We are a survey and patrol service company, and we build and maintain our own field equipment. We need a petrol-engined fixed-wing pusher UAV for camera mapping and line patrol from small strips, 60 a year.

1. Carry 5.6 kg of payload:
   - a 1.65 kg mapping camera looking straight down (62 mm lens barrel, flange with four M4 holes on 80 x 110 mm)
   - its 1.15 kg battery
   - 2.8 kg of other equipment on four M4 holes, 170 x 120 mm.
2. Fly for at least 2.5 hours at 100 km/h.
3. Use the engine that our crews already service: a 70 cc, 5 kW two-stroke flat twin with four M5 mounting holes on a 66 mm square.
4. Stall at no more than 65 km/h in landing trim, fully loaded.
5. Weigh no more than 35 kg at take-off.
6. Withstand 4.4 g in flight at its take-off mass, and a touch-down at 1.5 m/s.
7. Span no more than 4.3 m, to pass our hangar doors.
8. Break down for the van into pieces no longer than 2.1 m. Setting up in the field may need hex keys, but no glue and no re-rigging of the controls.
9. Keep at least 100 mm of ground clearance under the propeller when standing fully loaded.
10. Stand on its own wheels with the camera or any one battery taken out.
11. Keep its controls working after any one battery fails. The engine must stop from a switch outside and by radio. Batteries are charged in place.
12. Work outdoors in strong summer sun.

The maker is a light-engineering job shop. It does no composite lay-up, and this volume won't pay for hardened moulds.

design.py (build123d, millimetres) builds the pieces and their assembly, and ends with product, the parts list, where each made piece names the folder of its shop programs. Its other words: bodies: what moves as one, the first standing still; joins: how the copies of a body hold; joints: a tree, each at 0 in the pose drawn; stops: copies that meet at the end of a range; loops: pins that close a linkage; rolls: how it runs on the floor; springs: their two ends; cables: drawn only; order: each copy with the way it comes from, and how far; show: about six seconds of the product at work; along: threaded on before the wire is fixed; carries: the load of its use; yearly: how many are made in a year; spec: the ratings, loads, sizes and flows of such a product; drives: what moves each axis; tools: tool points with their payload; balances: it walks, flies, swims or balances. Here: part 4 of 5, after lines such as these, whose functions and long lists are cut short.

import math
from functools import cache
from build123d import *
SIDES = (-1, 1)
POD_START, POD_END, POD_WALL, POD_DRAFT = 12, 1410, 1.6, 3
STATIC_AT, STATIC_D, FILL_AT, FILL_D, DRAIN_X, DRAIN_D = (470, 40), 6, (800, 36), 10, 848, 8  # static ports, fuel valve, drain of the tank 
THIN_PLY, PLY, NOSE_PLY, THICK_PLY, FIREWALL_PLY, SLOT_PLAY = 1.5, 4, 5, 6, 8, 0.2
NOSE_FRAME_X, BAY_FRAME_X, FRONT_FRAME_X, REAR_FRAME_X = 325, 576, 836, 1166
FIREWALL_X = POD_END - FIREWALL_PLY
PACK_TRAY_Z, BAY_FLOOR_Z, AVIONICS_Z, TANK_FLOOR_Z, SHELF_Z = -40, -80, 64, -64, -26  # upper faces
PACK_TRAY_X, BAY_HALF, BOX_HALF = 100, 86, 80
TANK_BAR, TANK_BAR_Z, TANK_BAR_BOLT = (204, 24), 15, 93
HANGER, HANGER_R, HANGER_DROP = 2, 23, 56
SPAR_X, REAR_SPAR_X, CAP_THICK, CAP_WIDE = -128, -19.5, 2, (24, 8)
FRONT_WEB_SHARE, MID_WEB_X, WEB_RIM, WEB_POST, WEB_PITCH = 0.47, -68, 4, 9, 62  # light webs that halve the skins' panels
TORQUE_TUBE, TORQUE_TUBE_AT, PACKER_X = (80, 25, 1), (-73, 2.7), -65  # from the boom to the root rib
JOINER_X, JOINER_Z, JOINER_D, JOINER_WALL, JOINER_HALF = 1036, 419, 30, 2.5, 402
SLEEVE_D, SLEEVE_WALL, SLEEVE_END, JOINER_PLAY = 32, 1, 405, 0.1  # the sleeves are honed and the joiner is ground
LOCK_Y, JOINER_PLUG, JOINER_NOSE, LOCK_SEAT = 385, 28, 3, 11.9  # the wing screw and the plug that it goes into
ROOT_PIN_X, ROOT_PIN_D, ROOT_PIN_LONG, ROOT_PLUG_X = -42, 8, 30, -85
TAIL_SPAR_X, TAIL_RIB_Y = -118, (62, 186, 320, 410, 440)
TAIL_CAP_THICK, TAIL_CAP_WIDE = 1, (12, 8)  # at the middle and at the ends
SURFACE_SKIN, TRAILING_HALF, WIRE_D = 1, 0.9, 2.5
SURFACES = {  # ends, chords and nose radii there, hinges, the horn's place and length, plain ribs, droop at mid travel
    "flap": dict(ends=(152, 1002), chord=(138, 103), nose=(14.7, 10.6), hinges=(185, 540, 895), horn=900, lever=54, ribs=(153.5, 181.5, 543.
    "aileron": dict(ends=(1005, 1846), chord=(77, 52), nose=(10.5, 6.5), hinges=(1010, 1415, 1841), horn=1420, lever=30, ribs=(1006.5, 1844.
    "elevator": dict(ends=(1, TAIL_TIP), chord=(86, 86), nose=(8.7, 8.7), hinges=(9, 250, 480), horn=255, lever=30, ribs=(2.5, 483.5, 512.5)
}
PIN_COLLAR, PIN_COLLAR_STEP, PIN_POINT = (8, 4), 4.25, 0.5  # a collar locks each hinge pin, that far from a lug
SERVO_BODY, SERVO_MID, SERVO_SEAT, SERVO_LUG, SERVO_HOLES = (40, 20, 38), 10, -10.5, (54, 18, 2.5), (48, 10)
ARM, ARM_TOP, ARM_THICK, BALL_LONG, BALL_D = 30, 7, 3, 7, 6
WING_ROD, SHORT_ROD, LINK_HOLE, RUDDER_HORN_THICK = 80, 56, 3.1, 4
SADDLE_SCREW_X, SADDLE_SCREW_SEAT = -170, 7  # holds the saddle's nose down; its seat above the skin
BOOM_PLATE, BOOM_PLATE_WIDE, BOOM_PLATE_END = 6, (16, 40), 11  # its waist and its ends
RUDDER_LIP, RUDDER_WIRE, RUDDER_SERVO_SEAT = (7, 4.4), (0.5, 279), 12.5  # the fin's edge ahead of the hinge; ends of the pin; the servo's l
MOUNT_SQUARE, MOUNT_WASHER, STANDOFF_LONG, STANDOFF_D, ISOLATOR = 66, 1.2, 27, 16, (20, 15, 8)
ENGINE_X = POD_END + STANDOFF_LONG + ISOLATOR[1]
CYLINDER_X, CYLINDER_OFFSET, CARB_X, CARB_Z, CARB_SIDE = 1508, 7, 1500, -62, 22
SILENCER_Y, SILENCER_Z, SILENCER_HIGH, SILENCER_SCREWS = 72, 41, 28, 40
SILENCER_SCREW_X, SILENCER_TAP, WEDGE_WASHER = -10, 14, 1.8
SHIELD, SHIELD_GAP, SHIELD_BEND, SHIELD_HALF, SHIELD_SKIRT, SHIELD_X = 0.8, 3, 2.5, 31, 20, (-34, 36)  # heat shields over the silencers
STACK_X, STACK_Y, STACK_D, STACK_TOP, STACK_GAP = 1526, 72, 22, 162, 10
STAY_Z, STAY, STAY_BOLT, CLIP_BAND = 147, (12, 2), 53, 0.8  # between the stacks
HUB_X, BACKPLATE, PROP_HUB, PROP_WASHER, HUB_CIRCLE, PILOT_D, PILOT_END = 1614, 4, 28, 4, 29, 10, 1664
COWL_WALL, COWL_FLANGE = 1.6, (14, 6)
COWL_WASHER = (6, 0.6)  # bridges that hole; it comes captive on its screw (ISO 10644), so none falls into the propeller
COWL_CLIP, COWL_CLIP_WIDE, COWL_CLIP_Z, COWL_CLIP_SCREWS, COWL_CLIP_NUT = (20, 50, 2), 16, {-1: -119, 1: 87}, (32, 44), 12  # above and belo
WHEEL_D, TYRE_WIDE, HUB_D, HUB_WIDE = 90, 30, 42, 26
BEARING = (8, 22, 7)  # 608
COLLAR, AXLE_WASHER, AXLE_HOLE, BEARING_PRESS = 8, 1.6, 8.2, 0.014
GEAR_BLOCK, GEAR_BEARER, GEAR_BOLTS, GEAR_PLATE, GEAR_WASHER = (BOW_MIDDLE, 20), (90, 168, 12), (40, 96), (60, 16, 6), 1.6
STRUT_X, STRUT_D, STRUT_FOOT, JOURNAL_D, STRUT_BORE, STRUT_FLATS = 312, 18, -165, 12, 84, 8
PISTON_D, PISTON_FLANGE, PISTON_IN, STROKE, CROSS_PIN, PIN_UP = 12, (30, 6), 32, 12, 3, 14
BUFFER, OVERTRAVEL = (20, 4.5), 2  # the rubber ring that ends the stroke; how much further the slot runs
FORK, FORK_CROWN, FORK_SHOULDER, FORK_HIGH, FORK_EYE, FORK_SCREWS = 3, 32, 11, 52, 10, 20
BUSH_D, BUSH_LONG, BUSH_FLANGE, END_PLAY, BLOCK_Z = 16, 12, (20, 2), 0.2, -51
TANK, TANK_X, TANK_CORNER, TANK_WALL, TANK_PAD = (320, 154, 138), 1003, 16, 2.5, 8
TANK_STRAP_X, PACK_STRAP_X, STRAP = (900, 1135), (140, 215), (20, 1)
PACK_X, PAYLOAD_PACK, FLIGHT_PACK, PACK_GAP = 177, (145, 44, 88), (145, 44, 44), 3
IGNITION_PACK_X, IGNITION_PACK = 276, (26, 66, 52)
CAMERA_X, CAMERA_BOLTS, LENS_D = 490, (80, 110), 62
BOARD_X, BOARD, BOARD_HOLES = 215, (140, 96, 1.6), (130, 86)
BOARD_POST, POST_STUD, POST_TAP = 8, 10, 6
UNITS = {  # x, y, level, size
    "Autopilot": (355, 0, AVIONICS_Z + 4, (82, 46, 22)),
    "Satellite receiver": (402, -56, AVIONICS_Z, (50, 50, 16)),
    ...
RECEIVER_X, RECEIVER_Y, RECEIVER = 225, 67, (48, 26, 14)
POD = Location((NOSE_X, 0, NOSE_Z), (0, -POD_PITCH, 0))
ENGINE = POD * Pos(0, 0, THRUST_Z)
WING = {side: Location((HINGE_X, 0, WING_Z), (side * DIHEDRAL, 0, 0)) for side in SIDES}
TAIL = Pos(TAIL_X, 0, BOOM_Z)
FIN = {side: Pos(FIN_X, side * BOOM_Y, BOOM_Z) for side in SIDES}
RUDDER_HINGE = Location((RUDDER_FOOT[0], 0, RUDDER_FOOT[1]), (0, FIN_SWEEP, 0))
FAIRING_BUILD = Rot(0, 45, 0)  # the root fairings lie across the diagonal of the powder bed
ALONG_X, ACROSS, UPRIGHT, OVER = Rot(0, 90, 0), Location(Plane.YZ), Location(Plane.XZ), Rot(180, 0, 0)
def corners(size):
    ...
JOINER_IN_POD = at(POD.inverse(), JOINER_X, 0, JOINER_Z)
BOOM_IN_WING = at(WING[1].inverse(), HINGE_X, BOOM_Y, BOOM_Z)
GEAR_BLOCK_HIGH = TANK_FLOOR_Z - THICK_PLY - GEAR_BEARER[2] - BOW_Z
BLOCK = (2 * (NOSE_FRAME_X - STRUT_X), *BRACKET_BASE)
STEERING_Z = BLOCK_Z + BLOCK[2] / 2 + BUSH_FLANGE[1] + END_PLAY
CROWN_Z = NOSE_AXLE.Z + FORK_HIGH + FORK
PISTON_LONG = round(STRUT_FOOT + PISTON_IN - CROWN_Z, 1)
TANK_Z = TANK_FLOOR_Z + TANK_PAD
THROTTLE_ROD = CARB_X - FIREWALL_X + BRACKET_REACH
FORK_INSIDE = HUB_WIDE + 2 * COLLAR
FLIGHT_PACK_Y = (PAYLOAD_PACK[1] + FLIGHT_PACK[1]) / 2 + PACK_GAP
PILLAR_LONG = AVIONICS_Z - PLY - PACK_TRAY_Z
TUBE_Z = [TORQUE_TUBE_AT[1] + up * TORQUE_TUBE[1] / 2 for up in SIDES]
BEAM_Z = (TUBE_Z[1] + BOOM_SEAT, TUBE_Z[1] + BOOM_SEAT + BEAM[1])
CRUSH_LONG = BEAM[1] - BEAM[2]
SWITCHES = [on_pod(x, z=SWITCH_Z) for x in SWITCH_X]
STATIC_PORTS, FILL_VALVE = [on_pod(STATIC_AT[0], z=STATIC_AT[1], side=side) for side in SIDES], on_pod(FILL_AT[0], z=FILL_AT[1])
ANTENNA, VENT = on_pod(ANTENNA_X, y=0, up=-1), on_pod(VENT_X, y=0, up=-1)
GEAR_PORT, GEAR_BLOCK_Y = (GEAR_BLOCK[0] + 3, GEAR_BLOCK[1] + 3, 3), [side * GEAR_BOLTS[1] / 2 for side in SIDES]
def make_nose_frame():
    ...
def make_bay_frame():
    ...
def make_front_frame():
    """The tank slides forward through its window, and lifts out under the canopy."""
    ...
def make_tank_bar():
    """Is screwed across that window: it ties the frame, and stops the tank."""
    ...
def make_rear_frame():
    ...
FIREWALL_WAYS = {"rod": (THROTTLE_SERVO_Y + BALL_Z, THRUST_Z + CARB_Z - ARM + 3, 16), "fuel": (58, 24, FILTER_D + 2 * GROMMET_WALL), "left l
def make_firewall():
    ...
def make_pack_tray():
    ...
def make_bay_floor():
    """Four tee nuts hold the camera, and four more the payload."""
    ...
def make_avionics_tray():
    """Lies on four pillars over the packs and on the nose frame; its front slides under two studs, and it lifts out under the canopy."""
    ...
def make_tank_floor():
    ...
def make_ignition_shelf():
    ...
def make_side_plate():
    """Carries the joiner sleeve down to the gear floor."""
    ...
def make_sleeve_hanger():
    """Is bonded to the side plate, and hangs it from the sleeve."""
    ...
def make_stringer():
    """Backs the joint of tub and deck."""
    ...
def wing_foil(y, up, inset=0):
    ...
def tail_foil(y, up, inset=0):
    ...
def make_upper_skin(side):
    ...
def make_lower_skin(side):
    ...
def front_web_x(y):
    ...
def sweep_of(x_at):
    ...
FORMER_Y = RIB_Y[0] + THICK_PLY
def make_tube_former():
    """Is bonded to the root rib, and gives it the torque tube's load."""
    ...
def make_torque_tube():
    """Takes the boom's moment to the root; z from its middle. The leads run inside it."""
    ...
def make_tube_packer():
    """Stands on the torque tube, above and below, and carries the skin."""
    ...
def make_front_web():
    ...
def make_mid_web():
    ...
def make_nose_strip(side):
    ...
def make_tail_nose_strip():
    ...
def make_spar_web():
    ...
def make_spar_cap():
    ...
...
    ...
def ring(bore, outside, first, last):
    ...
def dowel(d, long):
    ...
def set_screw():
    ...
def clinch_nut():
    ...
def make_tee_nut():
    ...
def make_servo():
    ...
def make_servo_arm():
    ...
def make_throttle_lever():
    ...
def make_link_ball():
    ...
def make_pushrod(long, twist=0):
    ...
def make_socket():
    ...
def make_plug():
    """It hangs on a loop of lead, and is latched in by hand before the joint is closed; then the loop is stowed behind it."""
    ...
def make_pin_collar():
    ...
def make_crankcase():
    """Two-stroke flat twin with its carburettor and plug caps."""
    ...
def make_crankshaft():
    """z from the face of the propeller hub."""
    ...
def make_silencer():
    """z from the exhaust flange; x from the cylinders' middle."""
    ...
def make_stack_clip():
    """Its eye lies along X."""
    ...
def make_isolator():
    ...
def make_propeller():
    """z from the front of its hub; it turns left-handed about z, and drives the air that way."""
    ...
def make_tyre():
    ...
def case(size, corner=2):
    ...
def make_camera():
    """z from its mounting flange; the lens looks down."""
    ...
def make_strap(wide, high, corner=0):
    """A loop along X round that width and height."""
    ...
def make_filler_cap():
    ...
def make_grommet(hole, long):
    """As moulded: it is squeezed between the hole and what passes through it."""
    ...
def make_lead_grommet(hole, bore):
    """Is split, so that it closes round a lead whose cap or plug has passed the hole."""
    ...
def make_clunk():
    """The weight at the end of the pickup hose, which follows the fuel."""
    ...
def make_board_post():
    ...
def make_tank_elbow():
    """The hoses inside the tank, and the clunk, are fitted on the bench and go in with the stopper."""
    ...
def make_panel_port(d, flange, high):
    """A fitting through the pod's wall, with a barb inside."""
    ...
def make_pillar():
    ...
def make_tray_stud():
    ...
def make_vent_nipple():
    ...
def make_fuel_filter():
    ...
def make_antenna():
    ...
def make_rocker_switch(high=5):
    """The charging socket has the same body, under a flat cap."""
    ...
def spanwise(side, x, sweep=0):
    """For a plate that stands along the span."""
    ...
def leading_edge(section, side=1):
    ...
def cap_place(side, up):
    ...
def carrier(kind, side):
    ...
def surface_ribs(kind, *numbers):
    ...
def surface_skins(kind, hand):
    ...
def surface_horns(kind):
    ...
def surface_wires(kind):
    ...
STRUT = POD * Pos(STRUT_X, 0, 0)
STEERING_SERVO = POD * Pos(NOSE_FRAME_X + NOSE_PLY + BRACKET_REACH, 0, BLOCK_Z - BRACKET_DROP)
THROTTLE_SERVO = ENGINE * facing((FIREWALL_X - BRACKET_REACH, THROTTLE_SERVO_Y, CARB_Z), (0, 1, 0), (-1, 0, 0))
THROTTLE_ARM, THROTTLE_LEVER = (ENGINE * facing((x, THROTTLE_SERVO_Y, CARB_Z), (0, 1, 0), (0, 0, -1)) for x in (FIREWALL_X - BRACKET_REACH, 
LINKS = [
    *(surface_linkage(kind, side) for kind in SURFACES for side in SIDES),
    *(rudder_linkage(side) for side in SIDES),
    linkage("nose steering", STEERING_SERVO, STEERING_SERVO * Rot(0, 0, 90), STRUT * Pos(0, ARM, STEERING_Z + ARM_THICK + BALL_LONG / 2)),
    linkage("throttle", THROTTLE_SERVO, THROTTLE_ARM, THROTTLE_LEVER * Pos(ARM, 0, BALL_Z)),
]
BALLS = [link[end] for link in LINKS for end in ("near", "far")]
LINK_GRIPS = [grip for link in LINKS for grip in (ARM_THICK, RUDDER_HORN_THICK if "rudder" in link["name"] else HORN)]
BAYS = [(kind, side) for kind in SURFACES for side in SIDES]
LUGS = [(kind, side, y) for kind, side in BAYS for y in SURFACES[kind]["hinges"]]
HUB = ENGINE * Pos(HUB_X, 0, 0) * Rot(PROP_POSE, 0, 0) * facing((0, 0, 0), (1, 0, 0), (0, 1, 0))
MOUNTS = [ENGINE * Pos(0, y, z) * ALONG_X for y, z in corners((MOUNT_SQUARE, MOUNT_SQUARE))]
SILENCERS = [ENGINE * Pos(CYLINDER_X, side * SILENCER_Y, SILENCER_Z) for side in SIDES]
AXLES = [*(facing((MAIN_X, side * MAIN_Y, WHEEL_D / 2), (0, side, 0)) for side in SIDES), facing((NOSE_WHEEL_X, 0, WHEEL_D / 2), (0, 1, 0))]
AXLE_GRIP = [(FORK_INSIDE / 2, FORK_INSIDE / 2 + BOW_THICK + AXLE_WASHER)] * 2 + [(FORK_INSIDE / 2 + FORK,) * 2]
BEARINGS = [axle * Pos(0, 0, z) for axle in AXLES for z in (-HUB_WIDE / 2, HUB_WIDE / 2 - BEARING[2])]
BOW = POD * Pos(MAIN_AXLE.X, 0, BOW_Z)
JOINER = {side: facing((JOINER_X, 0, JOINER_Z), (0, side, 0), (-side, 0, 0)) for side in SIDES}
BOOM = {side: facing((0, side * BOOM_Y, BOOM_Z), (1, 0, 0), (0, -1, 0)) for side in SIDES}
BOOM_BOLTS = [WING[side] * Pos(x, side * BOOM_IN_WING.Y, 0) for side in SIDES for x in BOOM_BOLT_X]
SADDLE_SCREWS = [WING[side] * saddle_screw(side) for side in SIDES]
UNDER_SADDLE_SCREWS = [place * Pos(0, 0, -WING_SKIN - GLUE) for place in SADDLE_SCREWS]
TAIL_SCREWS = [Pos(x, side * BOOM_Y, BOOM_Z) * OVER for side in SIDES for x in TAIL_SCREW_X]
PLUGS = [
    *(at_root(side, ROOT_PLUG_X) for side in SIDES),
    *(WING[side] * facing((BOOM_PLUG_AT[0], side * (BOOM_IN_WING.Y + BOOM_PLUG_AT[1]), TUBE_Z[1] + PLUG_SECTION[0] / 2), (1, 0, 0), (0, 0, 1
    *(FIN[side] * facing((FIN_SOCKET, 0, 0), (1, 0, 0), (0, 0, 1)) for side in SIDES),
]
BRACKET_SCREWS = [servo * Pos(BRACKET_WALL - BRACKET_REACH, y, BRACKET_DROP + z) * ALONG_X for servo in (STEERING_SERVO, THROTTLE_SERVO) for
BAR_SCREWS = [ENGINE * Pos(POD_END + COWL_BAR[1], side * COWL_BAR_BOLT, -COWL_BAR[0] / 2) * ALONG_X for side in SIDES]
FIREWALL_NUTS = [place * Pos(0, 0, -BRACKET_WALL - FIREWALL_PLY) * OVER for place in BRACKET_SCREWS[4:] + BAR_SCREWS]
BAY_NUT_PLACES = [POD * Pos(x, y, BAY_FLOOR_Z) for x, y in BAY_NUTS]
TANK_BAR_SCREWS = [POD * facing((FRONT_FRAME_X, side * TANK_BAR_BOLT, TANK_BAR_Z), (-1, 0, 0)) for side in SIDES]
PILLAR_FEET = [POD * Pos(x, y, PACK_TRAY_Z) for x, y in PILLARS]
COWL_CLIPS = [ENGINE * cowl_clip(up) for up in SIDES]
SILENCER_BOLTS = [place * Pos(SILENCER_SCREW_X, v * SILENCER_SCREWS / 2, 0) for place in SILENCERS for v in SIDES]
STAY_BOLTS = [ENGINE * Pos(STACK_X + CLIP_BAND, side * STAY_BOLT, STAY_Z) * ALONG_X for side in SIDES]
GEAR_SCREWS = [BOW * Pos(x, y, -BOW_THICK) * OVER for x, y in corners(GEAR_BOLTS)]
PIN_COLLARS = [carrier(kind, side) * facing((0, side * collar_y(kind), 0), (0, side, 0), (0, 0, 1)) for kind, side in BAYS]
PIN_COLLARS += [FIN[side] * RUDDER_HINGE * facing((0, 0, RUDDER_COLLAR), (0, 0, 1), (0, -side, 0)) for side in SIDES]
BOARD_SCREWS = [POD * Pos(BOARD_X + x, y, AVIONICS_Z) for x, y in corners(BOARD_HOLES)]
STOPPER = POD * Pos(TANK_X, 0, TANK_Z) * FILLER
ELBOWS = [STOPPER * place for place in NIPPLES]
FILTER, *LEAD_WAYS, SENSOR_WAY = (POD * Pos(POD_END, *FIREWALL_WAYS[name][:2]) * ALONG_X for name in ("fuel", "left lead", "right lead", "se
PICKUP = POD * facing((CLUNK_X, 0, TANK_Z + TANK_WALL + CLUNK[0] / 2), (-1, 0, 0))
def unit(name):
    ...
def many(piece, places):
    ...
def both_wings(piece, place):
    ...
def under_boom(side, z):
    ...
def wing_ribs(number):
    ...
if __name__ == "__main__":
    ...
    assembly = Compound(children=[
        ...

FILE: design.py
        *many(make_panel_port(STATIC_D, 10, 0.5), [POD * place for place in STATIC_PORTS]),  # Static port
        POD * Pos(NOSE_FRAME_X, 0, 0) * ACROSS * make_nose_frame(),  # Nose frame-1
        POD * Pos(BAY_FRAME_X, 0, 0) * ACROSS * make_bay_frame(),  # Bay frame-1
        POD * Pos(FRONT_FRAME_X, 0, 0) * ACROSS * make_front_frame(),  # Front frame-1
        POD * Pos(REAR_FRAME_X, 0, 0) * ACROSS * make_rear_frame(),  # Rear frame-1
        POD * Pos(FIREWALL_X, 0, 0) * ACROSS * make_firewall(),  # Firewall-1
        POD * Pos(0, 0, PACK_TRAY_Z - PLY) * make_pack_tray(),  # Pack tray-1
        POD * Pos(0, 0, BAY_FLOOR_Z - PLY) * make_bay_floor(),  # Bay floor-1
        POD * Pos(0, 0, AVIONICS_Z - PLY) * make_avionics_tray(),  # Avionics tray-1
        POD * Pos(0, 0, TANK_FLOOR_Z - THICK_PLY) * make_tank_floor(),  # Tank floor-1
        POD * Pos(0, 0, SHELF_Z - PLY) * make_ignition_shelf(),  # Ignition shelf-1
        *many(make_side_plate(), [POD * Pos(0, side * (BOX_HALF + PLY / 2), 0) * UPRIGHT for side in SIDES]),  # Side plate
        *many(make_sleeve_hanger(), [POD * Pos(JOINER_IN_POD) * Pos(0, side * (BOX_HALF + PLY + HANGER / 2), 0) * UPRIGHT for side in SIDES]),  # Sleeve hanger
        *many(make_stringer(), [POD * OVER, POD]),  # Stringer
        WING[-1] * FAIRING_BUILD.inverse() * make_root_fairing(-1),  # Left root fairing-1
        WING[1] * FAIRING_BUILD.inverse() * make_root_fairing(1),  # Right root fairing-1
        JOINER[1] * make_pod_sleeve(),  # Pod sleeve-1
        JOINER[1] * make_joiner(),  # Wing joiner-1
        *many(make_joiner_plug(), JOINER.values()),  # Joiner plug
        *many(ring(4, 5, -8, 0), [Pos(JOINER_X, side * LOCK_Y, JOINER_Z + LOCK_SEAT) for side in SIDES]),  # Joiner insert
        *many(cap_screw(4, 12), [Pos(JOINER_X, side * LOCK_Y, JOINER_Z + SLEEVE_D / 2) for side in SIDES]),  # Wing screw

        WING[-1] * make_upper_skin(-1),  # Left upper skin-1
        WING[1] * make_upper_skin(1),  # Right upper skin-1
        WING[-1] * make_lower_skin(-1),  # Left lower skin-1
        WING[1] * make_lower_skin(1),  # Right lower skin-1
        *wing_ribs(1),  # Wing rib A
        *wing_ribs(2),  # Wing rib B
        *wing_ribs(3),  # Wing rib C
        *wing_ribs(4),  # Wing rib D
        *wing_ribs(5),  # Wing rib E
        *wing_ribs(6),  # Wing rib F
        *wing_ribs(7),  # Wing rib G
        *wing_ribs(8),  # Wing rib H
        *wing_ribs(9),  # Wing rib I
        *both_wings(make_spar_web(), lambda side: spanwise(side, SPAR_X)),  # Spar web
        *both_wings(make_front_web(), lambda side: spanwise(side, front_web_x(0), sweep_of(front_web_x))),  # Front web
        *both_wings(make_mid_web(), lambda side: spanwise(side, MID_WEB_X)),  # Mid web
        WING[-1] * leading_edge(wing_foil, -1) * make_nose_strip(-1),  # Left nose strip-1
        WING[1] * leading_edge(wing_foil, 1) * make_nose_strip(1),  # Right nose strip-1
        *both_wings(make_torque_tube(), lambda side: Pos(0, 0, TORQUE_TUBE_AT[1]) * Rot(90 - 90 * side, 0, 0)),  # Torque tube
        *both_wings(make_tube_former(), lambda side: Pos(0, side * FORMER_Y, 0) * UPRIGHT),  # Tube former
        *many(make_tube_packer(), [WING[side] * Pos(0, 0, z) * spanwise(side, PACKER_X) * Rot(90 - 90 * up, 0, 0) for side in SIDES for up, z in zip(SIDES, TUBE_Z)]),  # Tube packer
        *many(make_spar_cap(), [cap_place(side, up) for side in SIDES for up in SIDES]),  # Spar cap
        *both_wings(make_rear_spar(), lambda side: spanwise(side, REAR_SPAR_X)),  # Rear spar
        *many(make_wing_sleeve(), JOINER.values()),  # Wing sleeve
        WING[-1] * make_sleeve_cradle(-1),  # Left sleeve cradle-1
        WING[1] * make_sleeve_cradle(1),  # Right sleeve cradle-1
        *many(dowel(ROOT_PIN_D, ROOT_PIN_LONG), [at_root(side, ROOT_PIN_X) * Pos(0, 0, 8 - ROOT_PIN_LONG) for side in SIDES]),  # Root pin
        *both_wings(make_boom_plate(), lambda side: under_boom(side, TUBE_Z[1] - TORQUE_TUBE[2] - BOOM_PLATE / 2)),  # Boom plate
        *both_wings(make_boom_seat(), lambda side: under_boom(side, TUBE_Z[1])),  # Boom seat
        WING[-1] * make_winglet(-1),  # Left winglet-1
        WING[1] * make_winglet(1),  # Right winglet-1
        *many(make_hinge_lug(), [carrier(kind, side) * Pos(0, side * y, 0) for kind, side, y in LUGS]),  # Hinge lug

        *many(make_surface_skin("flap", 1), surface_skins("flap", 1)),  # Flap skin A
        *many(make_surface_skin("flap", -1), surface_skins("flap", -1)),  # Flap skin B
        *many(make_surface_rib("flap", 1), surface_ribs("flap", 1)),  # Flap rib A
        *many(make_surface_rib("flap", 2), surface_ribs("flap", 2)),  # Flap rib B
        *many(make_surface_rib("flap", 3), surface_ribs("flap", 3)),  # Flap rib C
        *many(make_surface_rib("flap", 4), surface_ribs("flap", 4)),  # Flap rib D
        *many(make_horn("flap"), surface_horns("flap")),  # Flap horn
        *many(make_hinge_wire("flap"), surface_wires("flap")),  # Flap hinge pin
        *many(make_surface_skin("aileron", 1), surface_skins("aileron", 1)),  # Aileron skin A
        *many(make_surface_skin("aileron", -1), surface_skins("aileron", -1)),  # Aileron skin B
        *many(make_surface_rib("aileron", 1), surface_ribs("aileron", 1)),  # Aileron rib A
        *many(make_surface_rib("aileron", 2), surface_ribs("aileron", 2)),  # Aileron rib B
        *many(make_horn("aileron"), surface_horns("aileron")),  # Aileron horn
        *many(make_hinge_wire("aileron"), surface_wires("aileron")),  # Aileron hinge pin
        *many(make_surface_skin("elevator", 1), surface_skins("elevator", 1)),  # Elevator skin A
        *many(make_surface_skin("elevator", -1), surface_skins("elevator", -1)),  # Elevator skin B
        *many(make_surface_rib("elevator", 1), surface_ribs("elevator", 1, 2, 3)),  # Elevator rib
        *many(make_horn("elevator"), surface_horns("elevator")),  # Elevator horn
        *many(make_hinge_wire("elevator"), surface_wires("elevator")),  # Elevator hinge pin
        *many(make_pin_collar(), PIN_COLLARS),  # Pin collar
        *many(set_screw(), [place * ALONG_X * Pos(0, 0, WIRE_D / 2 + 3) for place in PIN_COLLARS]),  # Collar screw

        WING[-1] * make_saddle(-1),  # Left boom saddle-1
        WING[1] * make_saddle(1),  # Right boom saddle-1
        *both_wings(make_boom_beam(), lambda side: Pos(0, side * BOOM_IN_WING.Y, sum(BEAM_Z) / 2)),  # Boom beam
        *many(make_crush_sleeve(), [bolt * Pos(0, 0, CRUSH_TOP - CRUSH_LONG) for bolt in BOOM_BOLTS]),  # Crush sleeve
        *many(ring(5.3, 10, 0, 1), [bolt * Pos(0, 0, CRUSH_TOP) for bolt in BOOM_BOLTS]),  # Boom washer
        *many(cap_screw(5, 50), [bolt * Pos(0, 0, CRUSH_TOP + 1) for bolt in BOOM_BOLTS]),  # Boom bolt
        *many(cap_screw(4, 14), [place * Pos(0, 0, SADDLE_SCREW_SEAT) for place in SADDLE_SCREWS]),  # Saddle screw
        *many(make_nut_bridge(), [place * Pos(0, 0, -PLY) for place in UNDER_SADDLE_SCREWS]),  # Nut bridge
        *many(make_boom(), BOOM.values()),  # Boom
        *many(make_boom_core(), BOOM.values()),  # Boom core
        *many(ring(4, 5, -6, 0), [place * Pos(0, 0, CORE_R - 0.2) for place in TAIL_SCREWS]),  # Tail insert
        *many(button_screw(4, 10), [place * Pos(0, 0, TAIL_SCREW_SEAT) for place in TAIL_SCREWS]),  # Tail screw
        FIN[-1] * make_fin(-1),  # Left fin-1
        FIN[1] * make_fin(1),  # Right fin-1
        *many(make_lower_fin(), FIN.values()),  # Lower fin
        FIN[-1] * RUDDER_HINGE * make_rudder(-1),  # Left rudder-1
        FIN[1] * RUDDER_HINGE * make_rudder(1),  # Right rudder-1
        *many(make_hinge_wire("rudder"), [FIN[side] * RUDDER_HINGE * Pos(0, 0, RUDDER_WIRE[0]) for side in SIDES]),  # Rudder hinge pin
        TAIL * make_tail_skin(1),  # Upper tail skin-1
        TAIL * make_tail_skin(-1),  # Lower tail skin-1
        *many(make_tail_rib(), [TAIL * Pos(0, side * y, 0) * UPRIGHT for side in SIDES for y in TAIL_RIB_Y]),  # Tail rib
        TAIL * spanwise(1, TAIL_SPAR_X) * make_tail_spar(),  # Tail spar-1
        *many(make_tail_cap(), [TAIL * Pos(TAIL_SPAR_X, 0, up * (TAIL_CAP_FACE - TAIL_CAP_THICK / 2)) for up in SIDES]),  # Tail cap
        *many(make_tail_web(), [TAIL * Pos(0, k * 2 * TAIL_RIB_Y[0], 0) * spanwise(1, MID_WEB_X) for k in (-1, 0, 1)]),  # Tail web
        TAIL * leading_edge(tail_foil) * make_tail_nose_strip(),  # Tail nose strip-1
        TAIL * spanwise(1, REAR_SPAR_X) * make_tail_rear_spar(),  # Tail rear spar-1
        *many(make_tail_tip(), [TAIL * OVER, TAIL]),  # Tail tip

        WING[-1] * make_servo_cover("flap", -1),  # Left flap servo cover-1
        WING[1] * make_servo_cover("flap", 1),  # Right flap servo cover-1
        WING[-1] * make_servo_cover("aileron", -1),  # Left aileron servo cover-1
        WING[1] * make_servo_cover("aileron", 1),  # Right aileron servo cover-1
        TAIL * make_servo_cover("elevator", -1),  # Left elevator servo cover-1
        TAIL * make_servo_cover("elevator", 1),  # Right elevator servo cover-1
        WING[-1] * make_servo_frame("flap", -1),  # Left flap servo frame-1
        WING[1] * make_servo_frame("flap", 1),  # Right flap servo frame-1
        WING[-1] * make_servo_frame("aileron", -1),  # Left aileron servo frame-1
        WING[1] * make_servo_frame("aileron", 1),  # Right aileron servo frame-1
        TAIL * make_servo_frame("elevator", -1),  # Left elevator servo frame-1
        TAIL * make_servo_frame("elevator", 1),  # Right elevator servo frame-1
        *many(tapping_screw(2.2, 6.5), [carrier(kind, side) * place for kind, side in BAYS for place in bay_screws(kind, side)]),  # Cover screw
        *many(make_servo_bracket(), [STEERING_SERVO, THROTTLE_SERVO]),  # Servo bracket
        *many(cap_screw(4, 20), BRACKET_SCREWS + BAR_SCREWS),  # Bracket screw
        *many(ring(4.3, 12, 0, 1), FIREWALL_NUTS),  # Bracket washer
        *many(lock_nut(4), [place * Pos(0, 0, 1) for place in FIREWALL_NUTS]),  # Bracket nut
        *many(make_servo(), [link["servo"] for link in LINKS]),  # Servo
        *many(make_servo_arm(), [link["arm"] for link in LINKS]),  # Servo arm
        *many(tapping_screw(2.9, 9.5), [link["servo"] * hole * Pos(0, 0, SERVO_LUG[2]) for link in LINKS for hole in SERVO_SCREWS]),  # Servo screw
        *many(make_pushrod(WING_ROD), [link["rod"] for link in LINKS[:6]]),  # Pushrod
        *many(make_pushrod(SHORT_ROD, 90), [link["rod"] for link in LINKS[6:8]]),  # Rudder rod
        LINKS[8]["rod"] * make_pushrod(SHORT_ROD),  # Steering rod-1
        LINKS[9]["rod"] * make_pushrod(THROTTLE_ROD),  # Throttle rod-1
        *many(make_link_ball(), BALLS),  # Link ball
        *many(cap_screw(3, 16), [place * Pos(0, 0, BALL_LONG / 2) for place in BALLS]),  # Link screw
        *many(lock_nut(3), [place * Pos(0, 0, -BALL_LONG / 2 - grip) * OVER for place, grip in zip(BALLS, LINK_GRIPS)]),  # Link nut

        ENGINE * make_crankcase(),  # Engine-1
        HUB * make_crankshaft(),  # Crankshaft-1
        THROTTLE_LEVER * make_throttle_lever(),  # Throttle lever-1
        *many(make_silencer(), SILENCERS),  # Silencer
        *many(ring(5.3, 10, 0, SHIELD_GAP), [place * Pos(0, 0, SILENCER_HIGH) for place in SILENCER_BOLTS]),  # Shield spacer
        *many(make_heat_shield(), [place * Pos(0, 0, SHIELD_Z) for place in SILENCERS]),  # Heat shield
        *many(ring(5.4, 9, 0, WEDGE_WASHER), [place * Pos(0, 0, SHIELD_Z) for place in SILENCER_BOLTS]),  # Wedge washer
        *many(cap_screw(5, 45), [place * Pos(0, 0, SHIELD_Z + WEDGE_WASHER) for place in SILENCER_BOLTS]),  # Silencer screw
        *many(make_stack_clip(), [ENGINE * Pos(STACK_X, side * STACK_Y, STAY_Z) * Rot(0, 0, -90 * side) for side in SIDES]),  # Stack clip
        ENGINE * Pos(STACK_X + CLIP_BAND, 0, STAY_Z) * ACROSS * make_stack_stay(),  # Stack stay-1
        *many(cap_screw(4, 10), [place * Pos(0, 0, STAY[1]) for place in STAY_BOLTS]),  # Stay screw
        *many(lock_nut(4), [place * Pos(0, 0, -2 * CLIP_BAND) * OVER for place in STAY_BOLTS]),  # Stay nut
        *many(make_isolator(), [place * Pos(0, 0, POD_END + STANDOFF_LONG) for place in MOUNTS]),  # Isolator
        *many(make_standoff(), [place * Pos(0, 0, POD_END) for place in MOUNTS]),  # Engine standoff
        *many(ring(5.3, 15, -MOUNT_WASHER, 0), [place * Pos(0, 0, FIREWALL_X) for place in MOUNTS]),  # Mount washer
        *many(cap_screw(5, 20), [place * Pos(0, 0, FIREWALL_X - MOUNT_WASHER) * OVER for place in MOUNTS]),  # Mount screw
        ENGINE * Pos(POD_END, 0, 0) * make_cowl_bar(),  # Cowl bar-1
        ENGINE * make_upper_cowl(),  # Upper cowl-1
        ENGINE * make_lower_cowl(),  # Lower cowl-1
        *many(ring(3, 4, -4, 0), [ENGINE * Pos(x, y, -z) for x, y, z in COWL_BOLTS]),  # Cowl insert
        *many(ring(3, COWL_WASHER[0], 0, COWL_WASHER[1]), [ENGINE * Pos(x, y, COWL_FLANGE[1]) for x, y, _ in COWL_BOLTS]),  # Cowl washer
        *many(cap_screw(3, 12), [ENGINE * Pos(x, y, COWL_FLANGE[1] + COWL_WASHER[1]) for x, y, _ in COWL_BOLTS]),  # Cowl screw
        ENGINE * Pos(CYLINDER_X, 0, 0) * ACROSS * make_baffle(1),  # Upper baffle-1
        ENGINE * Pos(CYLINDER_X, 0, 0) * ACROSS * make_baffle(-1),  # Lower baffle-1
        *many(make_cowl_clip(), COWL_CLIPS),  # Cowl clip
        *many(clinch_nut(), [place * Pos(COWL_CLIP_NUT, 0, -COWL_CLIP[2]) * OVER for place in COWL_CLIPS]),  # Clip nut
        *many(tapping_screw(2.9, 9.5), [place * Pos(COWL_CLIP[2], 0, -v) * ALONG_X for place in COWL_CLIPS for v in COWL_CLIP_SCREWS]),  # Clip screw
        *many(button_screw(3, 8), [place * Pos(COWL_CLIP_NUT, 0, 3) for place in COWL_CLIPS]),  # Cowl clip screw
        HUB * make_backplate(),  # Backplate-1
        HUB * Pos(0, 0, BACKPLATE) * make_propeller(),  # Propeller-1
        HUB * Pos(0, 0, BACKPLATE + PROP_HUB) * make_prop_washer(),  # Propeller washer-1
        *many(cap_screw(5, 50), [HUB * Pos(x, y, BACKPLATE + PROP_HUB + PROP_WASHER) for x, y in HUB_BOLTS]),  # Propeller bolt
        HUB * make_spinner(),  # Spinner-1
        HUB * Pos(0, 0, SPINNER_SEAT) * cap_screw(5, 40),  # Spinner screw-1

        BOW * make_main_bow(),  # Main gear bow-1
        *many(make_gear_block(), [BOW * Pos(0, y, 0) for y in GEAR_BLOCK_Y]),  # Gear block
        BOW * Pos(0, 0, GEAR_BLOCK_HIGH) * make_gear_bearer(),  # Gear bearer-1
        *many(make_gear_plate(), [BOW * Pos(0, y, GEAR_BLOCK_HIGH + GEAR_BEARER[2]) for y in GEAR_BLOCK_Y]),  # Gear plate
        *many(ring(6.4, 12, 0, GEAR_WASHER), GEAR_SCREWS),  # Gear washer
        *many(cap_screw(6, 55), [place * Pos(0, 0, GEAR_WASHER) for place in GEAR_SCREWS]),  # Gear bolt
        *many(make_wheel_hub(), AXLES),  # Wheel hub
        *many(make_tyre(), AXLES),  # Tyre
        *many(ring(BEARING[0], 12.5, 0, BEARING[2]), BEARINGS),  # Bearing inner ring
        *many(ring(12.6, BEARING[1], 0, BEARING[2]), BEARINGS),  # Bearing outer ring
        *many(make_bearing_spacer(), [axle * Pos(0, 0, BEARING[2] - HUB_WIDE / 2) for axle in AXLES]),  # Bearing spacer
        *many(make_axle_collar(), [axle * Pos(0, 0, z) for axle in AXLES for z in (-FORK_INSIDE / 2, HUB_WIDE / 2)]),  # Axle collar
        *many(button_screw(8, 65), [axle * Pos(0, 0, grip[0]) for axle, grip in zip(AXLES[:2], AXLE_GRIP)]),  # Main axle bolt
        *many(ring(8.4, 16, 0, AXLE_WASHER), [axle * Pos(0, 0, -grip[1]) for axle, grip in zip(AXLES[:2], AXLE_GRIP)]),  # Axle washer
        AXLES[2] * Pos(0, 0, AXLE_GRIP[2][0]) * button_screw(8, 60),  # Nose axle bolt-1
        *many(lock_nut(8), [axle * Pos(0, 0, -grip[1]) * OVER for axle, grip in zip(AXLES, AXLE_GRIP)]),  # Axle nut
        STRUT * Pos(0, 0, BLOCK_Z) * make_strut_block(),  # Strut block-1
        *many(make_strut_bush(), [STRUT * Pos(0, 0, BLOCK_Z - BLOCK[2] / 2), STRUT * Pos(0, 0, BLOCK_Z + BLOCK[2] / 2) * OVER]),  # Strut bush
        STRUT * Pos(0, 0, STRUT_FOOT) * make_nose_strut(),  # Nose strut-1
        STRUT * Pos(0, 0, STEERING_Z) * make_steering_arm(),  # Steering arm-1
        STRUT * Pos(0, 0, STEERING_Z + ARM_THICK) * ring(5.3, 10, 0, 1),  # Steering washer-1
        STRUT * Pos(0, 0, STEERING_Z + ARM_THICK + 1) * cap_screw(5, 12),  # Steering screw-1
        STRUT * Pos(0, 0, CROWN_Z + PISTON_LONG) * make_strut_spring(),  # Strut spring-1
        STRUT * Pos(0, 0, CROWN_Z) * make_nose_piston(),  # Nose piston-1
        STRUT * Pos(0, 0, CROWN_Z + PISTON_FLANGE[1]) * ring(PISTON_D - 0.5, BUFFER[0], 0, BUFFER[1]),  # Nose buffer-1
        STRUT * Pos(-STRUT_D / 2, 0, PIN_Z) * ALONG_X * dowel(CROSS_PIN, STRUT_D),  # Cross pin-1
        STRUT * Pos(0, 0, CROWN_Z) * make_nose_fork(),  # Nose fork-1
        *many(button_screw(4, 8), [STRUT * Pos(side * FORK_SCREWS / 2, 0, CROWN_Z - FORK) * OVER for side in SIDES]),  # Fork screw

        POD * Pos(TANK_X, 0, TANK_Z) * make_tank(),  # Fuel tank-1
        *many(make_tank_pad(), [POD * Pos(x, 0, TANK_FLOOR_Z) for x in TANK_PAD_X]),  # Tank pad
        *many(make_strap(TANK[1], TANK[2] + TANK_PAD + THICK_PLY, TANK_CORNER), [POD * Pos(x, 0, TANK_FLOOR_Z - THICK_PLY) for x in TANK_STRAP_X]),  # Tank strap
        POD * Pos(FRONT_FRAME_X - PLY, 0, TANK_BAR_Z) * ACROSS * make_tank_bar(),  # Tank bar-1
        *many(cap_screw(4, 10), [place * Pos(0, 0, PLY) for place in TANK_BAR_SCREWS]),  # Tank bar screw
        POD * FILL_VALVE * make_panel_port(FILL_D, 16, 3),  # Fuel valve-1
        STOPPER * make_filler_cap(),  # Filler cap-1
        *many(make_tank_elbow(), ELBOWS),  # Tank elbow
        PICKUP * make_clunk(),  # Clunk-1
        *many(make_lead_grommet(FIREWALL_WAYS["left lead"][2], 5.2), LEAD_WAYS),  # Lead grommet
        SENSOR_WAY * make_lead_grommet(FIREWALL_WAYS["sensor"][2], 3),  # Sensor grommet-1
        FILTER * make_grommet(FIREWALL_WAYS["fuel"][2], FIREWALL_PLY),  # Filter grommet-1
        FILTER * make_fuel_filter(),  # Fuel filter-1
        POD * VENT * make_vent_nipple(),  # Vent nipple-1

        POD * Pos(PACK_X, 0, PACK_TRAY_Z) * case(PAYLOAD_PACK),  # Payload battery-1
        *many(case(FLIGHT_PACK), [POD * Pos(PACK_X, side * FLIGHT_PACK_Y, PACK_TRAY_Z) for side in SIDES]),  # Flight battery
        *many(make_strap(FLIGHT_PACK[1], FLIGHT_PACK[2] + PLY), [POD * Pos(x, side * FLIGHT_PACK_Y, PACK_TRAY_Z - PLY) for side in SIDES for x in PACK_STRAP_X]),  # Battery strap
        *many(make_strap(PAYLOAD_PACK[1], PAYLOAD_PACK[2] + PLY), [POD * Pos(x, 0, PACK_TRAY_Z - PLY) for x in PACK_STRAP_X]),  # Payload battery strap
        POD * Pos(IGNITION_PACK_X, 0, PACK_TRAY_Z) * case(IGNITION_PACK),  # Ignition battery-1
        POD * Pos(IGNITION_PACK_X, 0, PACK_TRAY_Z - PLY) * make_strap(IGNITION_PACK[1], IGNITION_PACK[2] + PLY),  # Ignition battery strap-1
        POD * Pos(*UNITS["Ignition unit"][:2], SHELF_Z - PLY) * make_strap(UNITS["Ignition unit"][3][1], UNITS["Ignition unit"][3][2] + PLY),  # Ignition strap-1

        *many(make_pillar(), PILLAR_FEET),  # Tray pillar
        *many(cap_screw(4, 12), [place * Pos(0, 0, -PLY) * OVER for place in PILLAR_FEET] + [place * Pos(0, 0, PILLAR_LONG + PLY) for place in PILLAR_FEET[2:]]),  # Pillar screw
        *many(make_tray_stud(), [place * Pos(0, 0, PILLAR_LONG) for place in PILLAR_FEET[:2]]),  # Tray stud
        POD * Pos(CAMERA_X, 0, BAY_FLOOR_Z) * make_camera(),  # Camera-1
        *many(make_tee_nut(), [place * Pos(0, 0, -PLY) for place in BAY_NUT_PLACES + TANK_BAR_SCREWS + UNDER_SADDLE_SCREWS]),  # Tee nut
        *many(cap_screw(4, 10), [place * Pos(0, 0, 4) for place in BAY_NUT_PLACES[:4]]),  # Camera screw
        POD * Pos(BOARD_X, 0, AVIONICS_Z + BOARD_POST) * make_power_board(),  # Power board-1
        *many(make_board_post(), BOARD_SCREWS),  # Board post
        *many(cap_screw(3, 6), [place * Pos(0, 0, BOARD_POST + BOARD[2]) for place in BOARD_SCREWS]),  # Board screw
        *many(lock_nut(3), [place * Pos(0, 0, -PLY) * OVER for place in BOARD_SCREWS]),  # Board nut
        POD * Pos(*UNITS["Autopilot"][:2], AVIONICS_Z) * make_autopilot_pad(),  # Autopilot pad-1
        unit("Autopilot"),  # Autopilot-1
        unit("Satellite receiver"),  # Satellite receiver-1
        unit("Telemetry radio"),  # Telemetry radio-1
        unit("Airspeed sensor"),  # Airspeed sensor-1
        unit("Ignition unit"),  # Ignition unit-1
        *many(case(RECEIVER), [POD * Pos(RECEIVER_X, side * RECEIVER_Y, AVIONICS_Z) for side in SIDES]),  # Receiver
        POD * ANTENNA * make_antenna(),  # Antenna-1
        *many(make_rocker_switch(), [POD * place for place in SWITCHES[:2]]),  # Master switch
        POD * SWITCHES[2] * make_rocker_switch(),  # Stop switch-1
        POD * SWITCHES[3] * make_rocker_switch(4),  # Charging socket-1
        *many(make_socket(), PLUGS),  # Socket
        *many(make_plug(), PLUGS),  # Plug
    ])


# ================================================================ pieces
GREY, DARK, BARE = "#c5c9d6 paint", "#30343f paint", "white plastic"
ALU, HARD_ALU, STAINLESS = "aluminium 6061-T6", "aluminium 7075-T6", "stainless steel 304"
HANDS = ("Left", "Right")
RIB_NAMES = [f"Wing rib {letter}" for letter in "ABCDEFGHI"]
SURFACE_RIBS = {"flap": [f"Flap rib {letter}" for letter in "ABCD"], "aileron": ["Aileron rib A", "Aileron rib B"], "elevator": ["Elevator rib"]}


def made(material, finish, *names):
    return {name: {"folder": name.lower().replace(" ", "_"), "material": material, "finish": finish} for name in names}


def handed(*names):
    return [f"{hand} {name}" for name in names for hand in HANDS]


def bought(name, grams, finish, material="plastic", **more):
    return {"bought": name, "grams": grams, "finish": finish, "material": material, **more}


def thread(d, first, last, male=False):
    return {"male": male, "d": d, "pitch": {3: 0.5, 4: 0.7, 5: 0.8}[d], "from": list(first), "to": list(last)}


SERVO = "digital servo 7.4 V 2.5 N m 2 A, steel gears, magnetic encoder, keyed socket for its lead, with aluminium arm"
FLAT_TWIN = "two-stroke petrol aero motor, flat twin 70 cc 5 kW, with carburettor and Hall sensor"
BALL_LINK = "M3 pushrod with ball links"
ARM_THREAD = [thread(3, (ARM, 0, ARM_TOP), (ARM, 0, ARM_TOP - ARM_THICK))]
ENGINE_THREADS = [thread(5, (ENGINE_X, y, z), (ENGINE_X + 9, y, z)) for y, z in corners((MOUNT_SQUARE, MOUNT_SQUARE))]
ENGINE_THREADS += [thread(5, *((CYLINDER_X + SILENCER_SCREW_X, side * SILENCER_Y + v * SILENCER_SCREWS / 2, SILENCER_Z - z) for z in (0, SILENCER_TAP))) for side in SIDES for v in SIDES]
HUB_THREADS = [thread(5, (x, y, 0), (x, y, -17)) for x, y in HUB_BOLTS] + [thread(5, (0, 0, PILOT_END - HUB_X), (0, 0, PILOT_END - HUB_X - 16))]
# The hot silencer screws are locked by wedge washers; every other machine screw without a locknut has a nylon patch on its thread
STANDARD = {
    "INSERT M3x4": ["Hatch insert", "Cowl insert"], "INSERT M4x6": ["Tail insert"], "INSERT M4x8": ["Joiner insert"],
    "ISO7380 M3x6": ["Hatch screw"], "ISO7380 M3x8": ["Cowl clip screw"], "ISO7380 M4x8": ["Fork screw"], "ISO7380 M4x10": ["Tail screw"], "ISO7380 M8x60": ["Nose axle bolt"], "ISO7380 M8x65": ["Main axle bolt"],
    "ISO4762 M3x6": ["Board screw"], "ISO4762 M3x12": ["Cowl screw"], "ISO4762 M3x16": ["Link screw"], "ISO4026 M3x3": ["Collar screw"], "CLINCH M3": ["Clip nut"],
    "ISO4762 M4x12": ["Wing screw", "Pillar screw"], "ISO4762 M4x10": ["Camera screw", "Tank bar screw", "Stay screw"], "ISO4762 M4x14": ["Saddle screw"], "ISO4762 M4x20": ["Bracket screw"],
    "ISO4762 M5x12": ["Steering screw"], "ISO4762 M5x20": ["Mount screw"], "ISO4762 M5x40": ["Spinner screw"], "ISO4762 M5x45": ["Silencer screw"], "ISO4762 M5x50": ["Boom bolt", "Propeller bolt"],
    "ISO4762 M6x55": ["Gear bolt"], "ISO7089 M6": ["Gear washer"], "TAPPING 2.2x6.5": ["Cover screw"], "TAPPING 2.9x9.5": ["Servo screw", "Clip screw"],
    "ISO10511 M3": ["Board nut", "Link nut"], "ISO10511 M4": ["Bracket nut"], "ISO7040 M8": ["Axle nut"], "ISO7089 M5": ["Boom washer", "Steering washer"], "ISO7089 M8": ["Axle washer"],
    "ISO2338 8x30": ["Root pin"], "ISO2338 3x18": ["Cross pin"], "BEARING 608": ["Bearing inner ring", "Bearing outer ring"],
}
PIECES = {
    **made("ASA", GREY, "Pod tub", "Pod deck", "Canopy", "Top hatch", *handed("upper skin", "lower skin"), "Upper tail skin", "Lower tail skin"),
    **made("ASA", GREY, *(f"{kind.capitalize()} skin {letter}" for kind in SURFACES for letter in "AB")),
    **made("ASA", BARE, *handed("nose strip"), "Tail nose strip"),
    **made("PA12", GREY, *handed("root fairing", "winglet", "boom saddle", "fin", "rudder", *(f"{kind} servo cover" for kind in SURFACES)), "Nose cap", "Lower fin", "Tail tip", "Upper cowl", "Lower cowl"),
    **made("PA12", "#4a5270 paint", "Spinner"),
    **made("PA12", BARE, "Front ledge", "Rear ledge", "Hatch ledge", "Hinge lug", "Boom core", "Servo bracket", "Joiner plug", *handed("sleeve cradle", *(f"{kind} servo frame" for kind in SURFACES))),
    **made("plywood", "plywood", "Nose frame", "Bay frame", "Front frame", "Rear frame", "Firewall", "Pack tray", "Bay floor", "Avionics tray", "Tank floor", "Ignition shelf", "Side plate", "Stringer", "Gear bearer", "Tank bar"),
    **made("plywood", "plywood", *RIB_NAMES, "Spar web", "Front web", "Mid web", "Rear spar", "Tube former", "Tube packer", "Nut bridge", "Tail rib", "Tail spar", "Tail web", "Tail rear spar"),
    **made("plywood", GREY, *(name for names in SURFACE_RIBS.values() for name in names)),
    **made("beech", DARK, "Gear block"),
    **made(HARD_ALU, "aluminium", "Wing joiner", "Spar cap", "Tail cap", "Nose strut", "Gear plate"),
    **made(HARD_ALU, DARK, "Main gear bow"),
    **made(ALU, GREY, "Boom", "Nose port", "Flap horn", "Aileron horn", "Elevator horn"),
    **made(ALU, "aluminium", "Pod sleeve", "Wing sleeve", "Boom plate", "Crush sleeve", "Engine standoff", "Cowl bar", "Backplate", "Propeller washer", "Bearing spacer", "Axle collar", "Strut block", "Steering arm"),
    **made(ALU, "aluminium", "Sleeve hanger", "Torque tube", "Boom seat", "Boom beam", "Upper baffle", "Lower baffle", "Heat shield", "Cowl clip", "Stack stay"),
    **made(ALU, "black anodised aluminium", "Wheel hub"),
    **made(STAINLESS, "stainless steel", "Flap hinge pin", "Aileron hinge pin", "Elevator hinge pin", "Rudder hinge pin", "Nose piston", "Nose fork"),
    **made("spring steel", "steel", "Strut spring"),
    **made("acetal (POM)", BARE, "Strut bush"),
    **made("HDPE", BARE, "Fuel tank"),
    **made("foam", "black foam", "Tank pad", "Autopilot pad"),
    **made("FR4", "green", "Power board"),
    **{name: {"bought": standard} for standard, names in STANDARD.items() for name in names},
    "Servo": bought(SERVO, 62, "black plastic"),
    "Servo arm": bought(SERVO, 6, "black anodised aluminium", "aluminium", threads=ARM_THREAD),
    **{name: bought(BALL_LINK, grams, "blackened steel", "steel") for name, grams in (("Pushrod", 6), ("Rudder rod", 5), ("Steering rod", 5), ("Throttle rod", 9))},
    "Link ball": bought(BALL_LINK, 1, "brass", "brass"),
    "Engine": bought(FLAT_TWIN, 1350, "aluminium", "aluminium", threads=ENGINE_THREADS),
    "Crankshaft": bought(FLAT_TWIN, 330, "steel", "steel", threads=HUB_THREADS),
    "Throttle lever": bought(FLAT_TWIN, 8, "steel", "steel", threads=ARM_THREAD),
    "Silencer": bought("silencer for a 35 cc cylinder, with upright stack", 95, "#b9a5a3 paint", "aluminium"),
    "Shield spacer": bought("stainless spacer 5.3 x 10 x 3", 1.3, "stainless steel", "stainless steel"),
    "Wedge washer": bought("pair of stainless wedge-lock washers M5, 5.4 x 9 x 1.8", 0.6, "stainless steel", "stainless steel"),
    "Stack clip": bought("stainless P-clip for 22 mm pipe, 12 wide", 7, "stainless steel", "stainless steel"),
    "Stay nut": bought("all-metal locknut ISO 7042 M4", 1, "zinc steel", "steel", threads=[thread(4, (0, 0, 0), (0, 0, 5))]),
    "Pin collar": bought("shaft collar 2.6 x 8 x 4, tapped M3", 1.3, "stainless steel", "stainless steel", threads=[thread(3, (PIN_COLLAR[0] / 2, 0, 0), (WIRE_D / 2, 0, 0))]),
    "Nose buffer": bought("rubber bump ring 12 x 20 x 4.5, 80 Shore A", 1, "black rubber", "rubber NBR"),
    "Isolator": bought("rubber bobbin mount 20 x 15, two M5 studs", 14, "black rubber", "steel", threads=[thread(5, (0, 0, 0), (0, 0, -ISOLATOR[2]), True), thread(5, (0, 0, ISOLATOR[1]), (0, 0, ISOLATOR[1] + ISOLATOR[2]), True)]),
    "Propeller": bought("three-blade carbon pusher propeller 23 x 10", 230, "#8d93b0 paint", "carbon fibre"),
    "Tyre": bought("foam-filled rubber tyre 90 x 30", 70, "black rubber", "rubber"),
    "Tank strap": bought("rubberised hook-and-loop strap 20 x 700", 12, "black fabric", "fabric"),
    "Battery strap": bought("rubberised hook-and-loop strap 20 x 250", 4, "black fabric", "fabric"),
    "Payload battery strap": bought("rubberised hook-and-loop strap 20 x 350", 6, "black fabric", "fabric"),
    "Ignition battery strap": bought("rubberised hook-and-loop strap 20 x 350", 6, "black fabric", "fabric"),
    "Ignition strap": bought("rubberised hook-and-loop strap 20 x 250", 4, "black fabric", "fabric"),
    "Filler cap": bought("NBR three-way fuel stopper for a 32 mm hole", 18, "black rubber", "rubber NBR"),
    "Fuel valve": bought("self-sealing fill and drain coupling for petrol and 3 mm hose", 9, "aluminium", "aluminium"),
    "Static port": bought("flush static port for 3 mm hose", 2, GREY, "aluminium"),
    "Filter grommet": bought("NBR grommet 14 x 18", 2, "black rubber", "rubber NBR"),
    "Lead grommet": bought("split silicone grommet 5 x 22", 4, "black rubber", "silicone"),  # for the heat of the engine bay
    "Sensor grommet": bought("split silicone grommet 3 x 10", 1, "black rubber", "silicone"),
    "Clunk": bought("sintered bronze fuel pickup weight for 3 mm hose", 10, "brass", "brass"),
    "Tank elbow": bought("tank elbow with two barbs for 3 mm fuel hose", 7, "brass", "brass"),
    "Fuel filter": bought("in-line petrol filter for 3 mm hose", 8, "aluminium", "aluminium"),
    "Vent nipple": bought("bulkhead vent nipple for 3 mm hose", 4, "blackened steel", "aluminium"),
    "Payload battery": bought("lithium-ion battery 14.4 V 18 Ah, with protection board, thermistor and 10 A fuse", 1150, "blue plastic"),
    "Flight battery": bought("lithium-ion battery 7.4 V 18 Ah 30 A, with protection board, thermistor and 25 A fuse", 580, "blue plastic"),  # together, 8 A for the three hours that the tank lasts
    "Ignition battery": bought("LiFePO4 battery 6.6 V 2.5 Ah, with protection board, thermistor and 5 A fuse", 160, "blue plastic"),
    "Camera": bought("mapping camera 14.4 V 16 W, 100 megapixels, with 50 mm lens", 1650, "black plastic", "aluminium"),
    "Tee nut": bought("M4 tee nut for wood", 2, "zinc steel", "steel", threads=[thread(4, (0, 0, PLY - 0.2), (0, 0, -1))]),
    "Mount washer": bought("large washer ISO 7093, 5.3 x 15 x 1.2", 1.5, "zinc steel", "steel"),
    "Bracket washer": bought("large washer ISO 7093, 4.3 x 12 x 1", 0.8, "zinc steel", "steel"),
    "Cowl washer": bought("captive washer ISO 10673 S for M3, 6 x 0.6", 0.1, "blackened steel", "steel"),
    "Board post": bought("hexagon pillar M3 x 8 with a 10 mm stud", 2, "brass", "brass", threads=[thread(3, (0, 0, 0), (0, 0, -POST_STUD), True), thread(3, (0, 0, BOARD_POST), (0, 0, BOARD_POST - POST_TAP))]),
    "Tray pillar": bought("hexagon pillar M4 x 100", 11, "aluminium", "aluminium", threads=[thread(4, (0, 0, 0), (0, 0, 10)), thread(4, (0, 0, PILLAR_LONG), (0, 0, PILLAR_LONG - 10))]),
    "Tray stud": bought("low-head shoulder screw M4 x 8, shoulder 5 x 4.2", 3, "stainless steel", "stainless steel", threads=[thread(4, (0, 0, 0), (0, 0, -8), True)]),
    "Autopilot": bought("autopilot 5 V 2.5 W, with two supply inputs, inertial unit, barometer and receiver changeover", 95, "orange plastic"),
    "Satellite receiver": bought("GNSS receiver with compass 5 V 0.5 W", 35, "black plastic"),
    "Telemetry radio": bought("telemetry radio 900 MHz 5 V 2 W", 40, "aluminium"),
    "Airspeed sensor": bought("differential pressure sensor 5 V 0.1 W", 8, "black plastic"),
    "Ignition unit": bought("twin CDI ignition unit 6.6 V 4 W, with an optically isolated cut-off that opens without signal", 180, "aluminium"),
    "Receiver": bought("radio control receiver 2.4 GHz 5 V 0.3 W", 18, "black plastic"),
    "Antenna": bought("low-profile antenna 900 MHz", 45, "#4a5270 plastic"),
    "Master switch": bought("round rocker switch 20 mm, 12 V 20 A", 8, "black plastic"),
    "Stop switch": bought("sealed round rocker stop switch 20 mm, 12 V 20 A", 8, "red plastic"),
    "Charging socket": bought("round panel socket 20 mm, 8 poles of 5 A, with cap", 12, "black plastic"),
    "Socket": bought("keyed panel socket, 12 poles of 5 A", 4, "green plastic"),
    "Plug": bought("keyed latching cable plug, 12 poles of 5 A", 5, "green plastic"),
}


# ================================================================ bodies, joins and joints
def some(name, first, last=None):
    return [f"{name}-{n}" for n in range(first, (last or first) + 1)]


def share(name, index, each):
    """The copies that belong to the index-th of several like groups."""
    return some(name, index * each + 1, index * each + each)


def joined(how, copies, others):
    return [[a, b, how] for a in copies for b in others]


def one(*names):
    return [f"{name}-1" for name in names]


RODS = some("Pushrod", 1, 6) + some("Rudder rod", 1, 2) + one("Steering rod", "Throttle rod")
WHEELS = ("left wheel", "right wheel", "nose wheel")
FRAMES = one("Nose frame", "Bay frame", "Front frame", "Rear frame", "Firewall")


def surface_copies(kind, i):
    """Lower skin, upper skin, ribs with the horn, and hinge pin."""
    name = kind.capitalize()
    skins = [f"{name} skin {letter}-{i + 1}" for letter in ("AB", "BA")[i]]
    ribs = [copy for rib in SURFACE_RIBS[kind] for copy in share(rib, i, len(SURFACES[kind]["ribs"]) // len(SURFACE_RIBS[kind]))]
    return *skins, ribs + [f"{name} horn-{i + 1}"], f"{name} hinge pin-{i + 1}"


def lugs_of(kinds, sides):
    return [f"Hinge lug-{n}" for n, (kind, side, _) in enumerate(LUGS, 1) if kind in kinds and side in sides]


NOSE_AXLE_STACK = [*share("Bearing inner ring", 2, 2), *share("Axle collar", 2, 2), "Bearing spacer-3", "Nose axle bolt-1", "Axle nut-3"]
BODIES = {"airframe": one("Pod tub"), "propeller": one("Crankshaft", "Backplate", "Propeller", "Propeller washer", "Spinner", "Spinner screw") + some("Propeller bolt", 1, 4)}
BODIES["nose steering"] = one("Nose strut", "Steering arm", "Steering washer", "Steering screw", "Strut spring")
BODIES["nose fork"] = one("Nose piston", "Nose buffer", "Cross pin", "Nose fork") + some("Fork screw", 1, 2) + NOSE_AXLE_STACK
BODIES["throttle"] = one("Throttle lever")
JOINS = [
    *joined("glue", FRAMES, one("Pod tub", "Pod deck") + some("Stringer", 1, 2)),
    *joined("glue", some("Stringer", 1, 2) + one("Nose cap"), one("Pod tub", "Pod deck")),
    *joined("glue", one("Nose cap"), one("Nose port")),
    *joined("glue", one("Pod deck"), one("Pod tub", "Front ledge", "Rear ledge", "Hatch ledge", *handed("root fairing"))),
    *joined("glue", one("Nose frame"), one("Pack tray", "Bay floor")),
    *joined("glue", one("Bay frame", "Front frame"), one("Bay floor")),
    *joined("glue", one("Front frame", "Rear frame", "Pod sleeve", "Tank floor"), some("Side plate", 1, 2)),
    *joined("glue", one("Pod sleeve"), some("Sleeve hanger", 1, 2)),
    *([f"Side plate-{n}", f"Sleeve hanger-{n}", "glue"] for n in (1, 2)),
    *joined("glue", one("Tank floor"), one("Front frame", "Rear frame", "Gear bearer") + some("Tank pad", 1, 3)),
    *joined("glue", one("Gear bearer"), some("Gear block", 1, 2) + some("Gear plate", 1, 2)),
    *joined("glue", one("Ignition shelf"), one("Rear frame", "Firewall")),
    *joined("glue", one("Pod tub"), one("Pack tray", "Ignition shelf")),
    *joined("glue", one("Pod sleeve"), one(*handed("root fairing"))),
    *joined("glue", one("Avionics tray"), one("Autopilot pad", "Satellite receiver", "Telemetry radio", "Airspeed sensor") + some("Receiver", 1, 2)),  # double-sided tape, which peels off
    *joined("glue", one("Autopilot pad"), one("Autopilot")),  # likewise tape
    *joined("glue", one("Pod tub"), one("Antenna", "Vent nipple")),
    *joined("glue", one("Pod deck"), one("Fuel valve") + some("Static port", 1, 2)),
    *joined("snap", one("Pod deck"), some("Master switch", 1, 2) + one("Stop switch", "Charging socket")),
    *([f"Socket-{n}", f"Plug-{n}", "snap"] for n in range(1, 7)),
    *([f"{half} cowl-1", f"{half} baffle-1", "glue"] for half in ("Upper", "Lower")),  # with high-temperature silicone
    *([f"Silencer-{n}", f"Stack clip-{n}", "clamp"] for n in (1, 2)),
    *([f"Cowl clip-{n}", f"Clip nut-{n}", "press"] for n in (1, 2)),
    # Inserts are melted in and hold by their knurl, and tee nuts hold by their prongs
    *joined("press", one("Front ledge"), some("Hatch insert", 1, 2)),
    *joined("press", one("Rear ledge"), some("Hatch insert", 3, 6)),
    *joined("press", one("Hatch ledge"), some("Hatch insert", 7, 10)),
    *joined("press", one("Lower cowl"), some("Cowl insert", 1, 4)),
    *joined("press", one("Bay floor"), some("Tee nut", 1, 8)),
    *joined("press", one("Front frame"), some("Tee nut", 9, 10)),
    *joined("press", one("Strut block"), some("Strut bush", 1, 2)),
    *joined("press", one("Nose piston"), one("Cross pin", "Nose buffer")),
    *joined("press", one("Filler cap"), one("Fuel tank") + some("Tank elbow", 1, 3)),
    ["Clunk-1", "Fuel tank-1", "rests"],  # it is pushed into the pickup hose, and swings with it
    *joined("press", one("Filter grommet"), one("Firewall", "Fuel filter")),
    *joined("press", some("Lead grommet", 1, 2) + one("Sensor grommet"), one("Firewall")),
    # The straps are drawn tight through a buckle and close with hook and loop
    *joined("tie", some("Tank strap", 1, 2), one("Fuel tank", "Tank floor")),
    *(join for i in (0, 1) for join in joined("tie", share("Battery strap", i, 2), ["Pack tray-1", f"Flight battery-{i + 1}"])),
    *joined("tie", some("Payload battery strap", 1, 2), one("Pack tray", "Payload battery")),
    *joined("tie", one("Ignition battery strap"), one("Pack tray", "Ignition battery")),
    *joined("tie", one("Ignition strap"), one("Ignition unit", "Ignition shelf")),
    *joined("glue", one("Upper tail skin", "Lower tail skin"), some("Tail rib", 1, 10) + some("Tail tip", 1, 2) + some("Tail web", 1, 3) + one("Tail nose strip", "Tail rear spar", *handed("fin"))),
    *joined("glue", some("Tail cap", 1, 2), some("Tail rib", 1, 10) + one("Tail spar")),
    ["Lower tail skin-1", "Tail cap-1", "glue"], ["Upper tail skin-1", "Tail cap-2", "glue"],
    *joined("glue", one("Tail spar", "Tail rear spar"), some("Tail rib", 1, 10)),
    *joined("glue", one("Upper tail skin"), one("Lower tail skin")),
    *joined("glue", one("Tail rear spar"), lugs_of(["elevator"], SIDES)),
]
